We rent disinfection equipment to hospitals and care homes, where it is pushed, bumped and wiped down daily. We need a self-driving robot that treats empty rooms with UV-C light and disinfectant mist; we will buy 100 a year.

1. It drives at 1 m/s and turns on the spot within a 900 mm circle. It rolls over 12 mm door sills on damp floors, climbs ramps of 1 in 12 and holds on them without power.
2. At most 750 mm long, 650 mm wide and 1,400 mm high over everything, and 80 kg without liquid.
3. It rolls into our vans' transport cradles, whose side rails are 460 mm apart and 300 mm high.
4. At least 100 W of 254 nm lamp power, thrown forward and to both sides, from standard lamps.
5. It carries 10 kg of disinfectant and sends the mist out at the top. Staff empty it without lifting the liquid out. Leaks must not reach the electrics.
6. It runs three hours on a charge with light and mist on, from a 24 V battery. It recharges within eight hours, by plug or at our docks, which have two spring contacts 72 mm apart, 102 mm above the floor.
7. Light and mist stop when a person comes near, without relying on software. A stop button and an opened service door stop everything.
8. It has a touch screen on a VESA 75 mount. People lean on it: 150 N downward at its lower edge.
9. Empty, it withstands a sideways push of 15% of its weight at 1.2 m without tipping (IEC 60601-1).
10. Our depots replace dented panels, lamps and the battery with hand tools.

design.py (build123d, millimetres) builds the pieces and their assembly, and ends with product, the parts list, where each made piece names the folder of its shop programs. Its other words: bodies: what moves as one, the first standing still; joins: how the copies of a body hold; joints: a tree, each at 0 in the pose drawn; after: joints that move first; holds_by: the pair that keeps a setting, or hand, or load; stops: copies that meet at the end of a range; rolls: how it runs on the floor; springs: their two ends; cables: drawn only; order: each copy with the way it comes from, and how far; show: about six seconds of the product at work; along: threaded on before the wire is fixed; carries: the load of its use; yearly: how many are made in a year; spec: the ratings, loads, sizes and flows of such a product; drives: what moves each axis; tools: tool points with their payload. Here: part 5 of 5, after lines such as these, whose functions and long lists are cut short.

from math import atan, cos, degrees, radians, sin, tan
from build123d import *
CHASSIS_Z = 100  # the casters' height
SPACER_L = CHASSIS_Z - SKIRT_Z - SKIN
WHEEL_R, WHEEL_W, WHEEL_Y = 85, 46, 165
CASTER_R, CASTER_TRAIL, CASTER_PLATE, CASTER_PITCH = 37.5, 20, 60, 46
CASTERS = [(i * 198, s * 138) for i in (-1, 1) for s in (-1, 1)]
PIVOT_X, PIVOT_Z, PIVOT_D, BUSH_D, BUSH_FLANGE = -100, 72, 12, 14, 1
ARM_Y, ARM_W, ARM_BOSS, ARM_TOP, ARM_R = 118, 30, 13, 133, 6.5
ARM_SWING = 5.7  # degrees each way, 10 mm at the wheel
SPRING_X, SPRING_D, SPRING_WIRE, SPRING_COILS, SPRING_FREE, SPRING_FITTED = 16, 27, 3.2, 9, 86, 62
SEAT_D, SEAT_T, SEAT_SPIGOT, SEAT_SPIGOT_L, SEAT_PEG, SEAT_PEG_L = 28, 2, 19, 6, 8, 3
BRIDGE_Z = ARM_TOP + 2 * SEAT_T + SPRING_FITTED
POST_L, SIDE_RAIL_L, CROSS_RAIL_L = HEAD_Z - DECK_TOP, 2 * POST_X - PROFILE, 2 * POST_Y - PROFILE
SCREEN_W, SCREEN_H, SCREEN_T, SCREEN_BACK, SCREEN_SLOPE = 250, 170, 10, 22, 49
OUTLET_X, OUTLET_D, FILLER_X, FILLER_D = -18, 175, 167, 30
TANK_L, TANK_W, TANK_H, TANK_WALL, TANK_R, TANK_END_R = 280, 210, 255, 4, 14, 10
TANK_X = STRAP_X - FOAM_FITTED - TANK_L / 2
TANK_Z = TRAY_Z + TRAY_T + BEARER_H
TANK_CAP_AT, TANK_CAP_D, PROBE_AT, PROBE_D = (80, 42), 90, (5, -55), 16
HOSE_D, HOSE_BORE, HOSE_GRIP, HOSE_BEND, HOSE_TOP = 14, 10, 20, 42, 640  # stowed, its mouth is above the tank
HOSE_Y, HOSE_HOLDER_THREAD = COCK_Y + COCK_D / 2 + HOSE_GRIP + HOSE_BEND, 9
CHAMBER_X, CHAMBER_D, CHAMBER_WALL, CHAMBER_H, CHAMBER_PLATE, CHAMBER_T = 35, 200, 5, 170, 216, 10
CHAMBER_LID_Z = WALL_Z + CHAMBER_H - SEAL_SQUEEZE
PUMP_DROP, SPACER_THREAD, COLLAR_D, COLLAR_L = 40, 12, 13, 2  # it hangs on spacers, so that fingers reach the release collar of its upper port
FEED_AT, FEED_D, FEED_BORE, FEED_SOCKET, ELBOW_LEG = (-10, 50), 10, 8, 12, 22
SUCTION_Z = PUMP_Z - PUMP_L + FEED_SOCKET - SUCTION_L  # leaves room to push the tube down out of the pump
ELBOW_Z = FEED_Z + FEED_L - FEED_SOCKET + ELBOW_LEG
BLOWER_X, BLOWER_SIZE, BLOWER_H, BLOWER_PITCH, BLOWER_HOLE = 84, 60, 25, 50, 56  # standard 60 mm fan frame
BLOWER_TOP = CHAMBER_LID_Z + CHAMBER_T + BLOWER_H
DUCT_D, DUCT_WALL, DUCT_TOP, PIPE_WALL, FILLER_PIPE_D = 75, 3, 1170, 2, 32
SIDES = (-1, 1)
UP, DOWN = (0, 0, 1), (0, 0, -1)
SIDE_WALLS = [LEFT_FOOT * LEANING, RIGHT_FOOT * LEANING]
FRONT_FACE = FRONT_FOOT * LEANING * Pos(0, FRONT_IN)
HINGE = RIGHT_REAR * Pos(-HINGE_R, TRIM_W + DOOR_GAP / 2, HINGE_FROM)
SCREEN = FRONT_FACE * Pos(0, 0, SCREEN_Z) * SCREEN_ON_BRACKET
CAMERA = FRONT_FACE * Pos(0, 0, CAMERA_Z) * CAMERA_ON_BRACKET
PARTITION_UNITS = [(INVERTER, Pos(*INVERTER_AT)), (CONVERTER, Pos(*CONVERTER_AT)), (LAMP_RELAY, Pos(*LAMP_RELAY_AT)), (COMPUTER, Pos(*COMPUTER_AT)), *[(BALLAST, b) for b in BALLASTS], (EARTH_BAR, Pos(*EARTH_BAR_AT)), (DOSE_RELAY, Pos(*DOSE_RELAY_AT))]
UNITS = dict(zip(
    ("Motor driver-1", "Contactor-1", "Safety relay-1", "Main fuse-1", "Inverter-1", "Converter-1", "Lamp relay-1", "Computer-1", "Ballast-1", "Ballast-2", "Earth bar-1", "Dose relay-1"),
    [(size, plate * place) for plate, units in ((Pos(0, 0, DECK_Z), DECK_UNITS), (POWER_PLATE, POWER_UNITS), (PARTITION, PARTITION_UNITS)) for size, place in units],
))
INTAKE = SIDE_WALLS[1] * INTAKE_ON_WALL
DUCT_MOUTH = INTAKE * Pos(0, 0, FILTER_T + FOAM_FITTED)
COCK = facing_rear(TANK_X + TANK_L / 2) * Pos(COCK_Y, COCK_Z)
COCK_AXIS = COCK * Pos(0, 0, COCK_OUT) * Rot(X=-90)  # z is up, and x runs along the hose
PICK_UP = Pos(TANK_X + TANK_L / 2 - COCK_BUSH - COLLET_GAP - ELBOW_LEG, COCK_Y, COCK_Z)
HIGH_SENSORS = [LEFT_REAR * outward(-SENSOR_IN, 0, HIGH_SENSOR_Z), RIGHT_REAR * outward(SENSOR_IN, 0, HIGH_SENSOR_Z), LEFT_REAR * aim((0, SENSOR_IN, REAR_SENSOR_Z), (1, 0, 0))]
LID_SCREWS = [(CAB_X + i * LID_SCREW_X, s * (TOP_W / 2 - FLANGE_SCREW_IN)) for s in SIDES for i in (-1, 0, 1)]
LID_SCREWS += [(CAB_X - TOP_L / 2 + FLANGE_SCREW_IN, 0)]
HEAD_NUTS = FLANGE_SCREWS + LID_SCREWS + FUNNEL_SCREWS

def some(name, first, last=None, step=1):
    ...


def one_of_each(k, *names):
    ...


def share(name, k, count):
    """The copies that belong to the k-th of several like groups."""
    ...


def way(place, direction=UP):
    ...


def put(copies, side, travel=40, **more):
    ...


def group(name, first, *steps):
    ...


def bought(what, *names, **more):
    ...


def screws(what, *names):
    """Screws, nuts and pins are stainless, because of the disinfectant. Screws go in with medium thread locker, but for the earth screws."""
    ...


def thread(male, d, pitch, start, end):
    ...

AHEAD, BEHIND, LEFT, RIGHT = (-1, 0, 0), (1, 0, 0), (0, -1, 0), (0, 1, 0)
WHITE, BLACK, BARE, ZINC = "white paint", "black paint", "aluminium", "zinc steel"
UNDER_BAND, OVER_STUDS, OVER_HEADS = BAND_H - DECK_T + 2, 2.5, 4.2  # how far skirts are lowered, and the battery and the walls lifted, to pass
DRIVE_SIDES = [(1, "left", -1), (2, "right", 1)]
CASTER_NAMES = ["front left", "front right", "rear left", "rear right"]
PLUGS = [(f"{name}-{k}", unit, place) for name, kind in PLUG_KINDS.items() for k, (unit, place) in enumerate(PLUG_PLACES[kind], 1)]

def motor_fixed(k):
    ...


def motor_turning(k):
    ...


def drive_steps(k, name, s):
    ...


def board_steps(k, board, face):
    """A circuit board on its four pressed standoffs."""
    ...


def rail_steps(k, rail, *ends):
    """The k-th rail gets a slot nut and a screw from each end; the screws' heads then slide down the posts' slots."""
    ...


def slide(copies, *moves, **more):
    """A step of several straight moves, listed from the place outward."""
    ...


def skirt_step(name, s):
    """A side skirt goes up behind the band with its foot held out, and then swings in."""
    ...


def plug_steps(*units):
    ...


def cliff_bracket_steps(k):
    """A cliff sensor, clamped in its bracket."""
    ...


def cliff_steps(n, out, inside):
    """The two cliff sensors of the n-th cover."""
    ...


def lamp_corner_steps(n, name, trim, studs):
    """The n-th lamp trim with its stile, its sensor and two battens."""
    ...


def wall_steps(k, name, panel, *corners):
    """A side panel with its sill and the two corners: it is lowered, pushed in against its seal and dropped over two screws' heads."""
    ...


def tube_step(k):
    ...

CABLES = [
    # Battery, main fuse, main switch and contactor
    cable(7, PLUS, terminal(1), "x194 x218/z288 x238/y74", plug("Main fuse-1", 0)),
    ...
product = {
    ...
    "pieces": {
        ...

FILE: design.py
        **bought("STUD M4x10", "Trim stud", "Speaker stud", "Camera stud", "Cover stud", finish=WHITE),  # flush, and painted over with their piece
        **bought("STUD M4x12", "Stile stud", "Filter stud", finish=WHITE),
        **screws("STUD M4x12", "Pump stud"),
        **bought("STUD M4x25", "Contact stud"),
        **bought("STUD M4x35", "Fan stud", finish=WHITE),
        **bought("STANDOFF M3x10", "Board standoff"),
        **screws("ROD M5x200", "Tie rod"),
        **bought("slot nut 8 M5", "Slot nut", finish=ZINC, material="steel", grams=9, threads=[thread(False, 5, 0.8, (0, 0, -0.5), (0, 0, -8))]),
        **bought("hexagon spacer M4 x 55, male and female", "Skirt spacer", finish=ZINC, material="steel", grams=11,
                 threads=[thread(True, 4, 0.7, (0, 0, 0), (0, 0, 6)), thread(False, 4, 0.7, (0, 0, -SPACER_L), (0, 0, 10 - SPACER_L))]),
        **bought("hexagon spacer M4 x 40, female at both ends, A2", "Pump spacer", finish="stainless steel", material="stainless steel", grams=11,
                 threads=[thread(False, 4, 0.7, (0, 0, z), (0, 0, abs(z - SPACER_THREAD))) for z in (0, PUMP_DROP)]),
        **bought("rubber grommet 32 x 5", "Deck grommet", finish="black rubber", material="rubber", grams=3),
        **bought("split rubber grommet 26 x 4 that grips two cables", "Chassis grommet", finish="black rubber", material="rubber", grams=2),
        **bought("rubber grommet 26 x 3", "Plate grommet", finish="black rubber", material="rubber", grams=2),
        **bought("split rubber grommet 16 x 1.5 that grips a 4 mm cable", "Front grommet", finish="black rubber", material="rubber", grams=1),
        **bought("rubber grommet 8 x 2", "Holder grommet", finish="black rubber", material="rubber", grams=0.2),
        **bought("rubber grommet 8 x 5", "Corner grommet", finish="black rubber", material="rubber", grams=0.2),
    },
    "bodies": {
        "frame": ["Chassis-1"],
        **{f"{name} arm": one_of_each(k, "Swing arm", "Axle cap", "Spring seat") + share("Arm bush", k, 2) + share("Axle cap screw", k, 2) + motor_fixed(k) for k, name, _ in DRIVE_SIDES},
        **{f"{name} wheel": motor_turning(k) for k, name, _ in DRIVE_SIDES},
        **{f"{name} fork": [f"Caster fork-{k}"] for k, name in enumerate(CASTER_NAMES, 1)},
        **{f"{name} roller": [f"Caster wheel-{k}"] for k, name in enumerate(CASTER_NAMES, 1)},
        "door": ["Door-1", "Hinge door leaf-1", "Strike-1", *some("Door screw", 1, 4)],
        "cock plug": ["Cock plug-1"],
    },
    "joins": [
        *[[f"Arm bush-{k}", f"Swing arm-{(k + 1) // 2}", "press"] for k in range(1, 5)],
        *[[copy, "Chassis-1", "glue"] for copy in some("Buffer", 1, 4) + some("Floor light", 1, 4)],  # self-adhesive
        *[[f"Strap pad-{k}", strap, "glue"] for k, strap in enumerate(("Battery strap-1", "Battery strap-1", "Tank strap-1"), 1)],  # self-adhesive
        # Self-clinching nuts, studs and standoffs
        *[[copy, host, "press"] for name, first, last, host in (
            ("Chassis nut", 1, 20, "Chassis-1"), ("Bracket nut", 1, 2, "Pivot bracket-1"), ("Bracket nut", 3, 4, "Pivot bracket-2"), ("Battery nut", 1, 4, "Battery strap-1"),
            ("Foot nut", 1, 2, "Sensor plate-1"), ("Foot nut", 3, 4, "Power plate-1"), ("Unit nut", 1, 6, "Power plate-1"), ("Unit nut", 7, 24, "Partition-1"),
            ("Stay nut", 1, 3, "Screen stay-1"), ("Shelf nut", 1, 4, "Shelf-1"), ("Head nut", 1, len(HEAD_NUTS), "Head plate-1"), ("Camera stud", 1, 2, "Camera bracket-1"),
            ("Driver nut", 1, 2, "Deck-1"), ("Pump stud", 1, 2, "Shelf-1"), ("Filter stud", 1, 4, "Intake panel-1"), ("Cover stud", 1, 4, "Front cover-1"), ("Cover stud", 5, 8, "Rear cover-1"),
            ("Stile stud", 1, 5, "Left lamp trim-1"), ("Stile stud", 6, 10, "Right lamp trim-1"), ("Panel nut", 1, 6, "Front stile-1"), ("Panel nut", 7, 12, "Front stile-2"),
        ) for copy in some(name, first, last)],
        *[[copy, plate, "press"] for k, plate in enumerate(("Power plate-1", "Sensor plate-1", "Partition-1", "Power plate-1"), 1) for copy in share("Board standoff", k, 4)],
        *[[copy, skirt, "press"] for k, skirt in enumerate(("Left skirt-1", "Right skirt-1", "Front cover-1", "Rear cover-1"), 1) for copy in share("Skirt nut", k, 2)],
        *[[copy, "Left skirt-1", "press"] for copy in some("Speaker stud", 1, 4)],
        *[[copy, "Right skirt-1", "press"] for copy in some("Fan stud", 1, 4)],
        *[[f"Contact stud-{k}", f"Charging contact-{k}", "press"] for k in (1, 2)],
        *[[copy, host, "press"] for host, first, last in (
            ("Left lamp trim-1", 1, 4), ("Latch trim-1", 5, 8), ("Sill-1", 9, 11), ("Hinge trim-1", 12, 15), ("Right lamp trim-1", 16, 19), ("Sill-2", 20, 22),
        ) for copy in some("Trim stud", first, last)],
        # The rest
        *[[copy, "Deck-1", "weld"] for copy in some("Band", 1, 2)],  # TIG, stitched from below
        *[[f"Batten plug-{k}", f"Batten-{(k + 1) // 2}", "press"] for k in range(1, 9)],  # held by ribs, which are drawn as a plain fit
        *[[copy, f"Batten-{k}", "crimp"] for k in range(1, 5) for copy in share("Batten nut", k, 3)],
        *[[copy, "Chassis-1", "press"] for copy in some("Lead bush", 1, 4)],  # held by ribs, which are drawn as a plain fit
        *[[f"Lamp cap-{k}", f"Lamp holder-{k}", "snap"] for k in range(1, 9)],  # a quarter turn locks the pins behind spring contacts
        ["Drip tray-1", "Deck-1", "glue"],  # double-sided tape
        ["Drain pipe-1", "Drip tray-1", "weld"],  # hot gas
        *[[copy, "Drip tray-1", "glue"] for copy in some("Tank bearer", 1, 6)],  # self-adhesive
        *[[f"Wall seal-{k}", f"Front post-{k}", "glue"] for k in (1, 2)],  # contact adhesive
        ["Intake seal-1", "Intake duct-1", "glue"],  # self-adhesive
        ["Tank cap-1", "Tank-1", "press"],
        *[["Drain hose-1", copy, "clamp"] for copy in ("Drain cock-1", "Ear clamp-1", "Hose holder-1")],
        *[[seal, copy, "press"] for seal, copy in (
            ("Dip seal-1", "Dip pipe-1"), ("Filler seal-1", "Filler pipe-1"), ("Suction seal-1", "Suction tube-1"),
            ("Tank seal-1", "Level probe-1"), ("Tank seal-2", "Spill pipe-1"), ("Tank seal-3", "Spill pipe-1"),
        )],
        *[["Pipe coupling-1", copy, "clamp"] for copy in ("Overflow pipe-1", "Dip pipe-1", *some("Hose clip", 1, 2))],
        # A push-in fitting holds by a toothed collet and seals by an O-ring; both are drawn as a plain fit
        ["Pump-1", "Suction tube-1", "press"], ["Pump-1", "Feed tube-1", "press"], ["Feed elbow-1", "Feed tube-1", "press"], ["Feed elbow-2", "Drain cock-1", "press"],
        # The O-rings lie squeezed in their grooves
        ["Duct O-ring-1", "Outlet funnel-1", "press"], ["Mist duct-1", "Duct O-ring-1", "press"], ["Filler O-ring-1", "Filler neck-1", "press"],
        *[[copy, unit, "press"] for copy, unit, _ in PLUGS],  # held by latches, which are drawn as a plain fit
        ["Filler plug-1", "Filler neck-1", "press"],
        *[[copy, "Chamber floor-1", "weld"] for copy in ("Chamber wall-1", "Overflow pipe-1", "Feed tube-1")],  # hot gas
        ["Baffle-1", "Chamber lid-1", "weld"],  # hot gas
        ["Strike-1", "Door-1", "glue"],  # self-adhesive
    ],
    "joints": [
        *[{"name": f"{name} suspension", "type": "hinge", "on": "frame", "moves": f"{name} arm", "at": [PIVOT_X, s * ARM_Y, PIVOT_Z], "axis": LEFT, "range": [-ARM_SWING, ARM_SWING]}
          for _, name, s in DRIVE_SIDES],  # a wheel drops into a dip, and rises over a sill
        *[{"name": f"{name} wheel", "type": "hinge", "on": f"{name} arm", "moves": f"{name} wheel", "at": [0, s * WHEEL_Y, WHEEL_R], "axis": LEFT} for _, name, s in DRIVE_SIDES],
        *[{"name": f"{name} swivel", "type": "hinge", "on": "frame", "moves": f"{name} fork", "at": [x, y, CHASSIS_Z - 10], "axis": UP} for name, (x, y) in zip(CASTER_NAMES, CASTERS)],
        *[{"name": f"{name} roller", "type": "hinge", "on": f"{name} fork", "moves": f"{name} roller", "at": [x + CASTER_TRAIL, y, CASTER_R], "axis": LEFT} for name, (x, y) in zip(CASTER_NAMES, CASTERS)],
        # To open, the door is first pushed in by a degree, the stroke of its catch; the range leaves that out
        {"name": "door", "type": "hinge", "on": "frame", "moves": "door", "at": list(HINGE.position), "axis": way(HINGE), "range": [0, 180], "holds_by": ["Strike-1", "Door catch-1"]},
        {"name": "drain cock", "type": "hinge", "on": "frame", "moves": "cock plug", "at": list(COCK_AXIS.position), "axis": UP, "range": [0, 90], "after": {"door": 110}, "holds_by": ["Cock plug-1", "Drain cock-1"]},
    ],
    "stops": [
        *[{"joint": f"{name} suspension", "at": at, "between": [f"Swing arm-{k}", f"Buffer-{2 * k - (at > 0)}"]} for k, name, _ in DRIVE_SIDES for at in (-ARM_SWING, ARM_SWING)],
        {"joint": "door", "at": 0, "between": ["Strike-1", "Door catch-1"]},
        {"joint": "door", "at": 180, "between": ["Hinge door leaf-1", "Hinge fixed leaf-1"]},
        *[{"joint": "drain cock", "at": at, "between": ["Cock plug-1", "Drain cock-1"]} for at in (0, 90)],
    ],
    "springs": [
        {"copy": f"Spring-{k}", "from": [f"{name} arm", [SPRING_X, s * ARM_Y, ARM_TOP + SEAT_T]], "to": ["frame", [SPRING_X, s * ARM_Y, BRIDGE_Z - SEAT_T]]} for k, name, s in DRIVE_SIDES
    ],
    # 675 degrees a second is 1 m/s. Filled, on a 5% slope and gaining 0.5 m/s2, the robot asks 4 N m of each wheel.
    "drives": [{"joint": f"{name} wheel", "by": [f"Motor stator-{k}", f"Motor rotor-{k}"], "rated": 5, "peak": 15, "speed": 675, "brake": True} for k, name, _ in DRIVE_SIDES],
    "rolls": {
        "along": AHEAD,
        "wheels": [[f"{name} wheel", f"Tyre-{k}"] for k, name, _ in DRIVE_SIDES] + [[f"{name} roller", f"Caster wheel-{k}"] for k, name in enumerate(CASTER_NAMES, 1)],
    },
    "tools": [{"on": "Tank-1", "at": [TANK_X, 0, TANK_Z + TANK_H / 2], "payload_kg": 10}],
    "carries": [{"on": ["Tank-1"], "newtons": 100}],
    # Rails
    #   24 V, 48 A at the peak, 60 A fuse, 10 mm2 single cores: battery, main fuse, main switch, fuse board, contactor.
    #   24 V live: converter (5 A fuse), base board (2 A), safety relay (2 A).
    #   24 V behind the contactor: motor driver (40 A MAXI fuse, 6 mm2), inverter (10 A, 1 mm2) by way of the dose relay, mist board (5 A) by way of the lamp relay.
    #   Charge, 8.5 A for six hours, 1.5 mm2: socket and dock contacts each have their own 15 A fuse and ideal diode on the charge board, which feeds the battery's
    #     charge port. So neither inlet makes the other live, the robot charges when it is off, and no charger gets past the main switch.
    #   230 V, 1.3 A, isolated from the battery: inverter, lamp relay, two ballasts, a two-core lead of 0.5 mm2 to each lamp holder.
    #   Earth: the bar on the bare partition, which also carries the ballasts, has a wire to the inverter and one to each batten's own screw.
    #     That screw's toothed washer bites into the trim, and the batten is left bare under its reflector.
    #   12 V, 10 A: converter to computer, which feeds screen, camera and scanner by USB-C. 5 V, 1 A: a regulator on each control board.
    # Drives: each hub motor takes 6 A, 18 A at its peak, from one channel of the driver (15 A, 30 A peak). Two cables pass each axle: one with the three
    #   phases (1.5 mm2) and the brake's pair, and a screened one for Hall sensors and encoder. The computer commands the driver by CAN.
    #   The driver's brake outputs hold the brakes open; without power they shut, and hold the filled robot on a ramp of 1 in 12.
    # Stop: stop button, door switch and the charging socket's break contact go to the safety relay. Its outputs hold the contactor in, enable the
    #   driver (safe torque off) and feed the lamp relay. When it drops, the brakes shut and drives, lamps and mist are without power. It pulls in again
    #   only on a start pulse from the computer, given from the screen, and only if the contactor's mirror contact shows it open; the computer reads its state.
    # People: seven presence sensors of 120 degrees are wired to the lamp relay, past all programs. Five look ahead, to both sides and behind from 1.1 m up,
    #   over a bed's edge; the three in the rear trims are in series. Two more watch the floor beside the tubes. A person seen or a broken lead opens
    #   the relay's contacts: two in series in the lamps' 230 V, and two in series in the mist board's 24 V. So lamps and mist both stop,
    #   and stay off until the computer gives a new start. The same lead tells it the relay's state, and carries its enable, without which the relay opens too.
    # Dose: the tubes burn only while the mist board holds the dose relay shut, which feeds the inverter. The board drops it at the end of the dose,
    #   on an abort from screen or radio, and when it has not heard the computer for a second.
    # Base board: outputs to the four floor lights and the fan; inputs from two pairs of front sonars, each in line with the two of the nearer side skirt,
    #   the front cliff sensors, the level probe,
    #   and the rear cover's one-wire bus with two sonars and two cliff sensors.
    # Mist board: outputs to atomiser, pump, blower and the dose relay's coil; input from the float switch. The rest are spare.
    # Each board has an RS-485 cable to the computer, whose amplifier drives the loudspeaker by a two-core lead.
    #   On a board the bus is JST PH, the inputs are XH and the outputs VH, so that no lead fits a socket of another kind.
    # The leads of both covers hang in loops, so that a cover is wired, and a fuse changed, with the cover held 100 mm off.
    # The cables are tied to plates and posts every 150 mm, and the leads of probe, blower, fan, loudspeaker and the side skirts' sonars part at plugs.
    #   Ties and those plugs aren't drawn
    "cables": CABLES,
    # Skirts, scanner, battery and tank go in after deck and frame, by the ways on which they are changed.
    # To empty the tank: open the door, hang the drain hose into a bucket and turn the cock.
    # To take it out: push the coupling up, push suction tube and filler pipe down, and undo the strap.
    # With the suction tube down, the pump comes off once its two screws are out and its upper collar is pressed; the chamber is then free of it.
    # With the intake duct off and the mist duct pushed up, the chamber's lid and the intake's filter come out through the door too.
    "order": [
        # Chassis and running gear
        {"put": ["Chassis-1"]},
        put(some("Chassis nut", 1, 16), UP), put(some("Chassis nut", 17, 20), DOWN),
        *[put(one_of_each(k, "Caster plate", "Caster fork", "Caster wheel"), DOWN, 60) for k in range(1, 5)],
        *[slide(some("Caster screw", k, 16, 2), (0, 0, -14), (0, s * 40, 0)) for k, s in enumerate(SIDES, 1)],
        put(some("Pillar", 1, 6), UP), put(some("Pillar screw", 1, 6), DOWN),
        put(some("Buffer", 1, 3, 2), DOWN), put(some("Buffer", 2, 4, 2), UP), put(some("Floor light", 1, 4), DOWN, 10), put(some("Chassis grommet", 1, 2) + some("Lead bush", 1, 4), UP),
        *[step for side in DRIVE_SIDES for step in drive_steps(*side)],
        put(some("Skirt spacer", 1, 8), DOWN),
        group(
            "power plate", "Power plate-1", put(some("Foot nut", 3, 4), UP, 10), put(some("Unit nut", 1, 6), AHEAD), put(some("Plate grommet", 1, 2), BEHIND),
            *board_steps(1, "Fuse board-1", BEHIND), *board_steps(4, "Charge board-1", BEHIND),
            put(one_of_each(1, "Contactor", "Safety relay", "Main fuse"), BEHIND), put(some("Unit screw", 1, 6), BEHIND, 60), *plug_steps("Contactor-1", "Safety relay-1", "Main fuse-1"),
        ),
        put("@power plate", UP, 230), put(some("Foot screw", 3, 4), DOWN),
        # Deck and frame
        *[rail_steps(k, f"Side rail-{k}", AHEAD, BEHIND) for k in range(1, 5)],
        *[rail_steps(k + 4, f"Cross rail-{k}", LEFT, RIGHT) for k in (1, 2)],
        group(
            "deck", "Deck-1", put("Band-1", LEFT, 230), put("Band-2", RIGHT, 230), put(some("Driver nut", 1, 2) + some("Deck grommet", 1, 2), UP),
            put("Motor driver-1", DOWN), put(some("Driver screw", 1, 2), DOWN, 60), *plug_steps("Motor driver-1"),
            put(some("Front post", 1, 2) + some("Rear post", 1, 2), UP), put(some("Post screw", 1, 4), DOWN),
            *[put(f"@rail {k}", UP, POST_L) for k in range(1, 7)], put(some("Slot nut", 13, 14), UP, POST_L),
        ),
        put("@deck", UP, 60), put(some("Pillar screw", 7, 12), UP),
        # Battery, sensor plate and scanner, from the front
        group("battery strap", "Battery strap-1", put(some("Battery nut", 1, 4), UP), put(some("Strap pad", 1, 2), DOWN)),
        group("battery", "Battery tray-1", put("Battery-1", UP), put("@battery strap", UP, 170)),
        slide("@battery", (0, 0, OVER_STUDS), (-430, 0, 0)), put(some("Battery screw", 1, 4), DOWN),
        group("sensor plate", "Sensor plate-1", put(some("Foot nut", 1, 2), UP, 10), put("Plate grommet-3", AHEAD), *board_steps(2, "Control board-1", AHEAD)),
        slide("@sensor plate", (0, 0, OVER_STUDS), (-130, 0, 0)), put(some("Foot screw", 1, 2), DOWN),
        put("Laser scanner-1", AHEAD, 100), put(some("Scanner screw", 1, 4), DOWN),
        # Skirts
        group("left skirt", "Left skirt-1", put(some("Skirt nut", 1, 2), DOWN, 10), put(some("Speaker stud", 1, 4), LEFT), put("Loudspeaker-1", RIGHT), put(some("Vent nut", 1, 4), RIGHT),
              put(some("Sonar", 7, 8), LEFT), put(some("Sensor nut", 9, 10), RIGHT)),
        group("right skirt", "Right skirt-1", put(some("Skirt nut", 3, 4), DOWN, 10), put(some("Fan stud", 1, 4), RIGHT),
              put("Air filter-1", LEFT, 50), put("Cooling fan-1", LEFT), put("Fan guard-1", LEFT), put(some("Vent nut", 5, 8), LEFT),
              put(some("Sonar", 9, 10), RIGHT), put(some("Sensor nut", 11, 12), LEFT)),
        *[cliff_bracket_steps(k) for k in range(1, 5)],
        group("front cover", "Front cover-1", put(some("Skirt nut", 5, 6), DOWN, 10), put(some("Sonar", 1, 4), AHEAD), put(some("Sensor nut", 1, 4), BEHIND), *cliff_steps(1, AHEAD, BEHIND)),
        *[group(f"contact {k}", f"Charging contact-{k}", put(f"Contact stud-{k}", BEHIND)) for k in (1, 2)],
        group(
            "rear cover", "Rear cover-1", put(some("Skirt nut", 7, 8), DOWN, 10),
            put(some("Sonar", 5, 6) + one_of_each(1, "Stop button", "Main switch", "Charging socket", "Contact block"), BEHIND, 60),
            put(some("Sensor nut", 5, 6) + some("Fitting nut", 1, 3), AHEAD, 60), *cliff_steps(2, BEHIND, AHEAD),
            put("@contact 1", BEHIND), put("@contact 2", BEHIND), *[put(some(name, 1, 2), AHEAD) for name in ("Contact washer", "Contact back nut", "Contact lug", "Contact nut")],
        ),
        *[skirt_step(name, s) for _, name, s in DRIVE_SIDES],
        *[slide(f"@{name} cover", (0, 0, -UNDER_BAND), (x, 0, 0)) for name, x in (("front", -100), ("rear", 100))],
        put(some("Skirt screw", 1, 8), DOWN), put(some("Deck screw", 1, 6), UP),
        # Dry side
        group("stay", "Screen stay-1", put(some("Stay nut", 1, 3), way(FRONT_FACE, RIGHT), 20)),
        group(
            "partition", "Partition-1", put(some("Unit nut", 7, 24), BEHIND), put(some("Plate grommet", 4, 5), AHEAD), *board_steps(3, "Control board-2", AHEAD),
            put(one_of_each(1, "Inverter", "Converter", "Lamp relay", "Computer", "Earth bar", "Dose relay") + some("Ballast", 1, 2), AHEAD), put("@stay", AHEAD),
            put(some("Unit screw", 7, 22) + some("Stay screw", 1, 2), AHEAD, 70), *plug_steps(*list(UNITS)[-len(PARTITION_UNITS):]),
        ),
        put("@partition", BEHIND, 450), put(some("Partition screw", 1, 4), BEHIND), put("Wall seal-1", LEFT), put("Wall seal-2", RIGHT),
        # Tank
        group("tray", "Drip tray-1", put("Drain pipe-1", DOWN), put(some("Tank bearer", 1, 6), UP)),
        put("@tray", UP, 1160),
        slide("Tank cradle-1", (0, 0, 5), (0, 330, 0)), put(some("Cradle screw", 1, 4), UP, 20),
        group(
            "tank", "Tank-1", put(["Drain cock-1", "Cock plug-1"], BEHIND),
            *[slide(copy, (TANK_CAP_AT[0] - x, 0, 0), (0, 0, TANK_H)) for copy, x in (("Cock nut-1", COCK.position.X), ("Feed elbow-2", PICK_UP.position.X))],
            put(one_of_each(1, "Tank cap", "Dip seal", "Filler seal", "Suction seal") + some("Tank seal", 1, 2), UP), put("Tank seal-3", DOWN),
            put(one_of_each(1, "Level probe", "Dip pipe", "Suction tube", "Spill pipe"), UP, 280),
        ),
        put("@tank", BEHIND, 360),
        group("tank strap", "Tank strap-1", put("Strap pad-3", AHEAD), put("Hose holder-1", BEHIND), put("Hose holder screw-1", AHEAD)),
        put("@tank strap", BEHIND, 60), put(some("Strap screw", 1, 2), BEHIND), put(["Drain hose-1", "Ear clamp-1"], RIGHT, 160),
        put(["Pipe coupling-1", *some("Hose clip", 1, 2)], UP, 640),
        put(some("Deck screw", 7, 8), UP),  # the rear cover's, which come out with tray and tank in place
        # Mist chamber and head
        group(
            "shelf", "Shelf-1", put(some("Shelf nut", 1, 4), DOWN), put(some("Pump stud", 1, 2), UP), put(some("Pump spacer", 1, 2), DOWN),
            put("Pump-1", DOWN), put(some("Pump screw", 1, 2), DOWN, 90),
        ),
        put("@shelf", UP, 560), put(some("Shelf screw", 1, 4), UP), put(some("Tie rod", 1, 4), UP),
        group(
            "chamber", "Chamber floor-1", put("Chamber wall-1", UP), put(["Overflow pipe-1", "Feed tube-1"], DOWN, 110),
            put(["Atomiser-1", "Float switch-1", "Feed elbow-1"], UP, 200), put(some("Chamber nut", 1, 2), DOWN),
        ),
        put("@chamber", UP, 600), put(some("Tie sleeve", 1, 4), UP, 200),
        group("chamber lid", "Chamber lid-1", put("Baffle-1", DOWN), put("Chamber seal-1", DOWN, 80)),
        put("@chamber lid", UP, 380), put(some("Tie washer", 1, 4), UP), put(some("Tie nut", 1, 4), UP), put("Filler pipe-1", UP, 700),
        group("head plate", "Head plate-1", put(some("Head nut", 1, len(HEAD_NUTS)), DOWN)),
        put("@head plate", UP), put(some("Post screw", 5, 8), UP),
        put(["Door catch-1", "Door switch-1"], BEHIND), put(some("Catch screw", 1, 4), UP),
        group("funnel", "Outlet funnel-1", put("Duct O-ring-1", DOWN)),
        group("neck", "Filler neck-1", put("Filler O-ring-1", DOWN)),
        put("@funnel", UP, 100), put("Mist duct-1", UP, 320), put("@neck", UP, 80),
        # Side walls, with lamps and door; their leads and earth wires are then connected from the open front
        *lamp_corner_steps(1, "left lamps", "Left lamp trim-1", some("Trim stud", 1, 4)),
        *lamp_corner_steps(2, "right lamps", "Right lamp trim-1", some("Trim stud", 16, 19)),
        group("latch corner", "Latch trim-1", put(some("Trim stud", 5, 8), way(SIDE_WALLS[0], LEFT))),
        group(
            "door", "Hinge trim-1", put(some("Trim stud", 12, 15), way(SIDE_WALLS[1], LEFT)),
            put(["Hinge fixed leaf-1", "Hinge door leaf-1"], way(HINGE, AHEAD)), put(some("Hinge screw", 1, 4), way(HINGE, BEHIND), 15),
            put("Door-1", way(HINGE, BEHIND), 60), put(some("Door screw", 1, 4) + ["Strike-1"], way(HINGE, BEHIND), 20),
        ),
        group("intake panel", "Intake panel-1", put(some("Filter stud", 1, 4), way(INTAKE, DOWN)), put("Air filter-2", way(INTAKE)), put(some("Vent nut", 9, 12), way(INTAKE))),
        *wall_steps(2, "right", "@intake panel", "right lamps", "door"),
        group("intake duct", "Intake duct-1", put("Intake seal-1", way(INTAKE, DOWN))),
        put("Blower-1", UP), put("@intake duct", LEFT, 400), put(some("Blower screw", 1, 4), UP, 50),
        *wall_steps(1, "left", "Side panel-1", "left lamps", "latch corner"),
        *[put(f"Presence sensor-{k}", way(place)) for k, place in enumerate(HIGH_SENSORS, 5)],
        # Front panels
        group("camera", "Camera bracket-1", put(some("Camera stud", 1, 2), way(FRONT_FACE, LEFT)), put("Depth camera-1", way(CAMERA)), put(some("Camera screw", 1, 2), way(CAMERA, DOWN), 15)),
        group(
            "front panel", "Front panel-1", put("@camera", way(FRONT_FACE, LEFT)), put(some("Presence sensor", 1, 2), way(FRONT_FACE, LEFT)),
            put(some("Camera nut", 1, 2) + some("Sensor nut", 7, 8) + some("Front grommet", 1, 2), way(FRONT_FACE, RIGHT)),
        ),
        put("@front panel", AHEAD, 160), put(some("Panel screw", 1, 4), way(FRONT_FACE, LEFT)), put(some("Flange screw", 1, 6), UP),
        group("screen", "Screen bracket-1", put("Touch screen-1", way(SCREEN)), put(some("Screen screw", 1, 4), way(SCREEN, DOWN), 20)),
        put("@screen", way(FRONT_FACE, LEFT)), put(some("Front screw", 1, 3), way(FRONT_FACE, LEFT)),
        slide("Service panel-1", (-16, 0, 0), (0, 0, 5), (-41, 0, 0), (-80, 0, -100), (-100, 0, 0)), put(some("Panel screw", 5, 12), way(FRONT_FACE, LEFT)),
        # Lid and tubes
        put(["Funnel seal-1", "Neck seal-1"], UP),
        put("Lid gasket-1", UP, 60), put(some("Lid spacer", 1, len(LID_SCREWS)), UP), put("Lid-1", UP, 60),
        put(some("Funnel screw", 1, 4) + some("Lid screw", 1, len(LID_SCREWS)) + ["Filler plug-1"], UP),
        *[tube_step(k) for k in range(1, 5)],
    ],
    "show": [
        {"move": {"door": 110}, "seconds": 1},
        {"move": {"door": 0}, "seconds": 0.8},
        {"light": True, "seconds": 0.4},
        {"move": {"roll": 500}, "seconds": 1.6},
        *[{"move": {"left suspension": lift, "right suspension": lift, **{f"{name} swivel": turn for name in CASTER_NAMES}}, "seconds": 0.4} for lift, turn in ((3, 90), (0, 180))],
        {"move": {"roll": 0}, "seconds": 1.6},
    ],
    "spec": {
        "grams": 62000,
        "size": [None, None, 1260],
        "volts": 24,
        "watts": 319,
        "run_hours": 3,
        "mates": [["Touch screen-1", "VESA 75"]],
        "loads": [{"on": "Touch screen-1", "newtons": 150, "way": DOWN, "at": list((SCREEN * Pos(0, 10 - SCREEN_H / 2, SCREEN_BACK + SCREEN_T)).position)}],
        "flows": [
            {"of": "water", "bar": 0.1, "in": [*FEED_AT, SUCTION_Z + 3], "out": [FEED_AT[0] + ELBOW_LEG - 3, FEED_AT[1], ELBOW_Z], "bore": 6},
            {"of": "air", "bar": 0.001, "in": [BLOWER_X, 0, CHAMBER_LID_Z + CHAMBER_T / 2], "out": [OUTLET_X, 0, DUCT_TOP], "bore": 40},
            {"of": "air", "bar": 0.001, "in": list((DUCT_MOUTH * Pos(0, 0, 3)).position), "out": [BLOWER_X, 0, BLOWER_TOP + 3], "bore": 30},
            {"of": "water", "bar": 0.03, "in": list((PICK_UP * Pos(0, 0, 3 - ELBOW_LEG)).position), "out": [COCK_AXIS.position.X, HOSE_Y, HOSE_TOP - 3],
             "open": {"door": 110, "drain cock": 90}, "shut": {"drain cock": 0}, "bore": 6},
        ],
    },
}
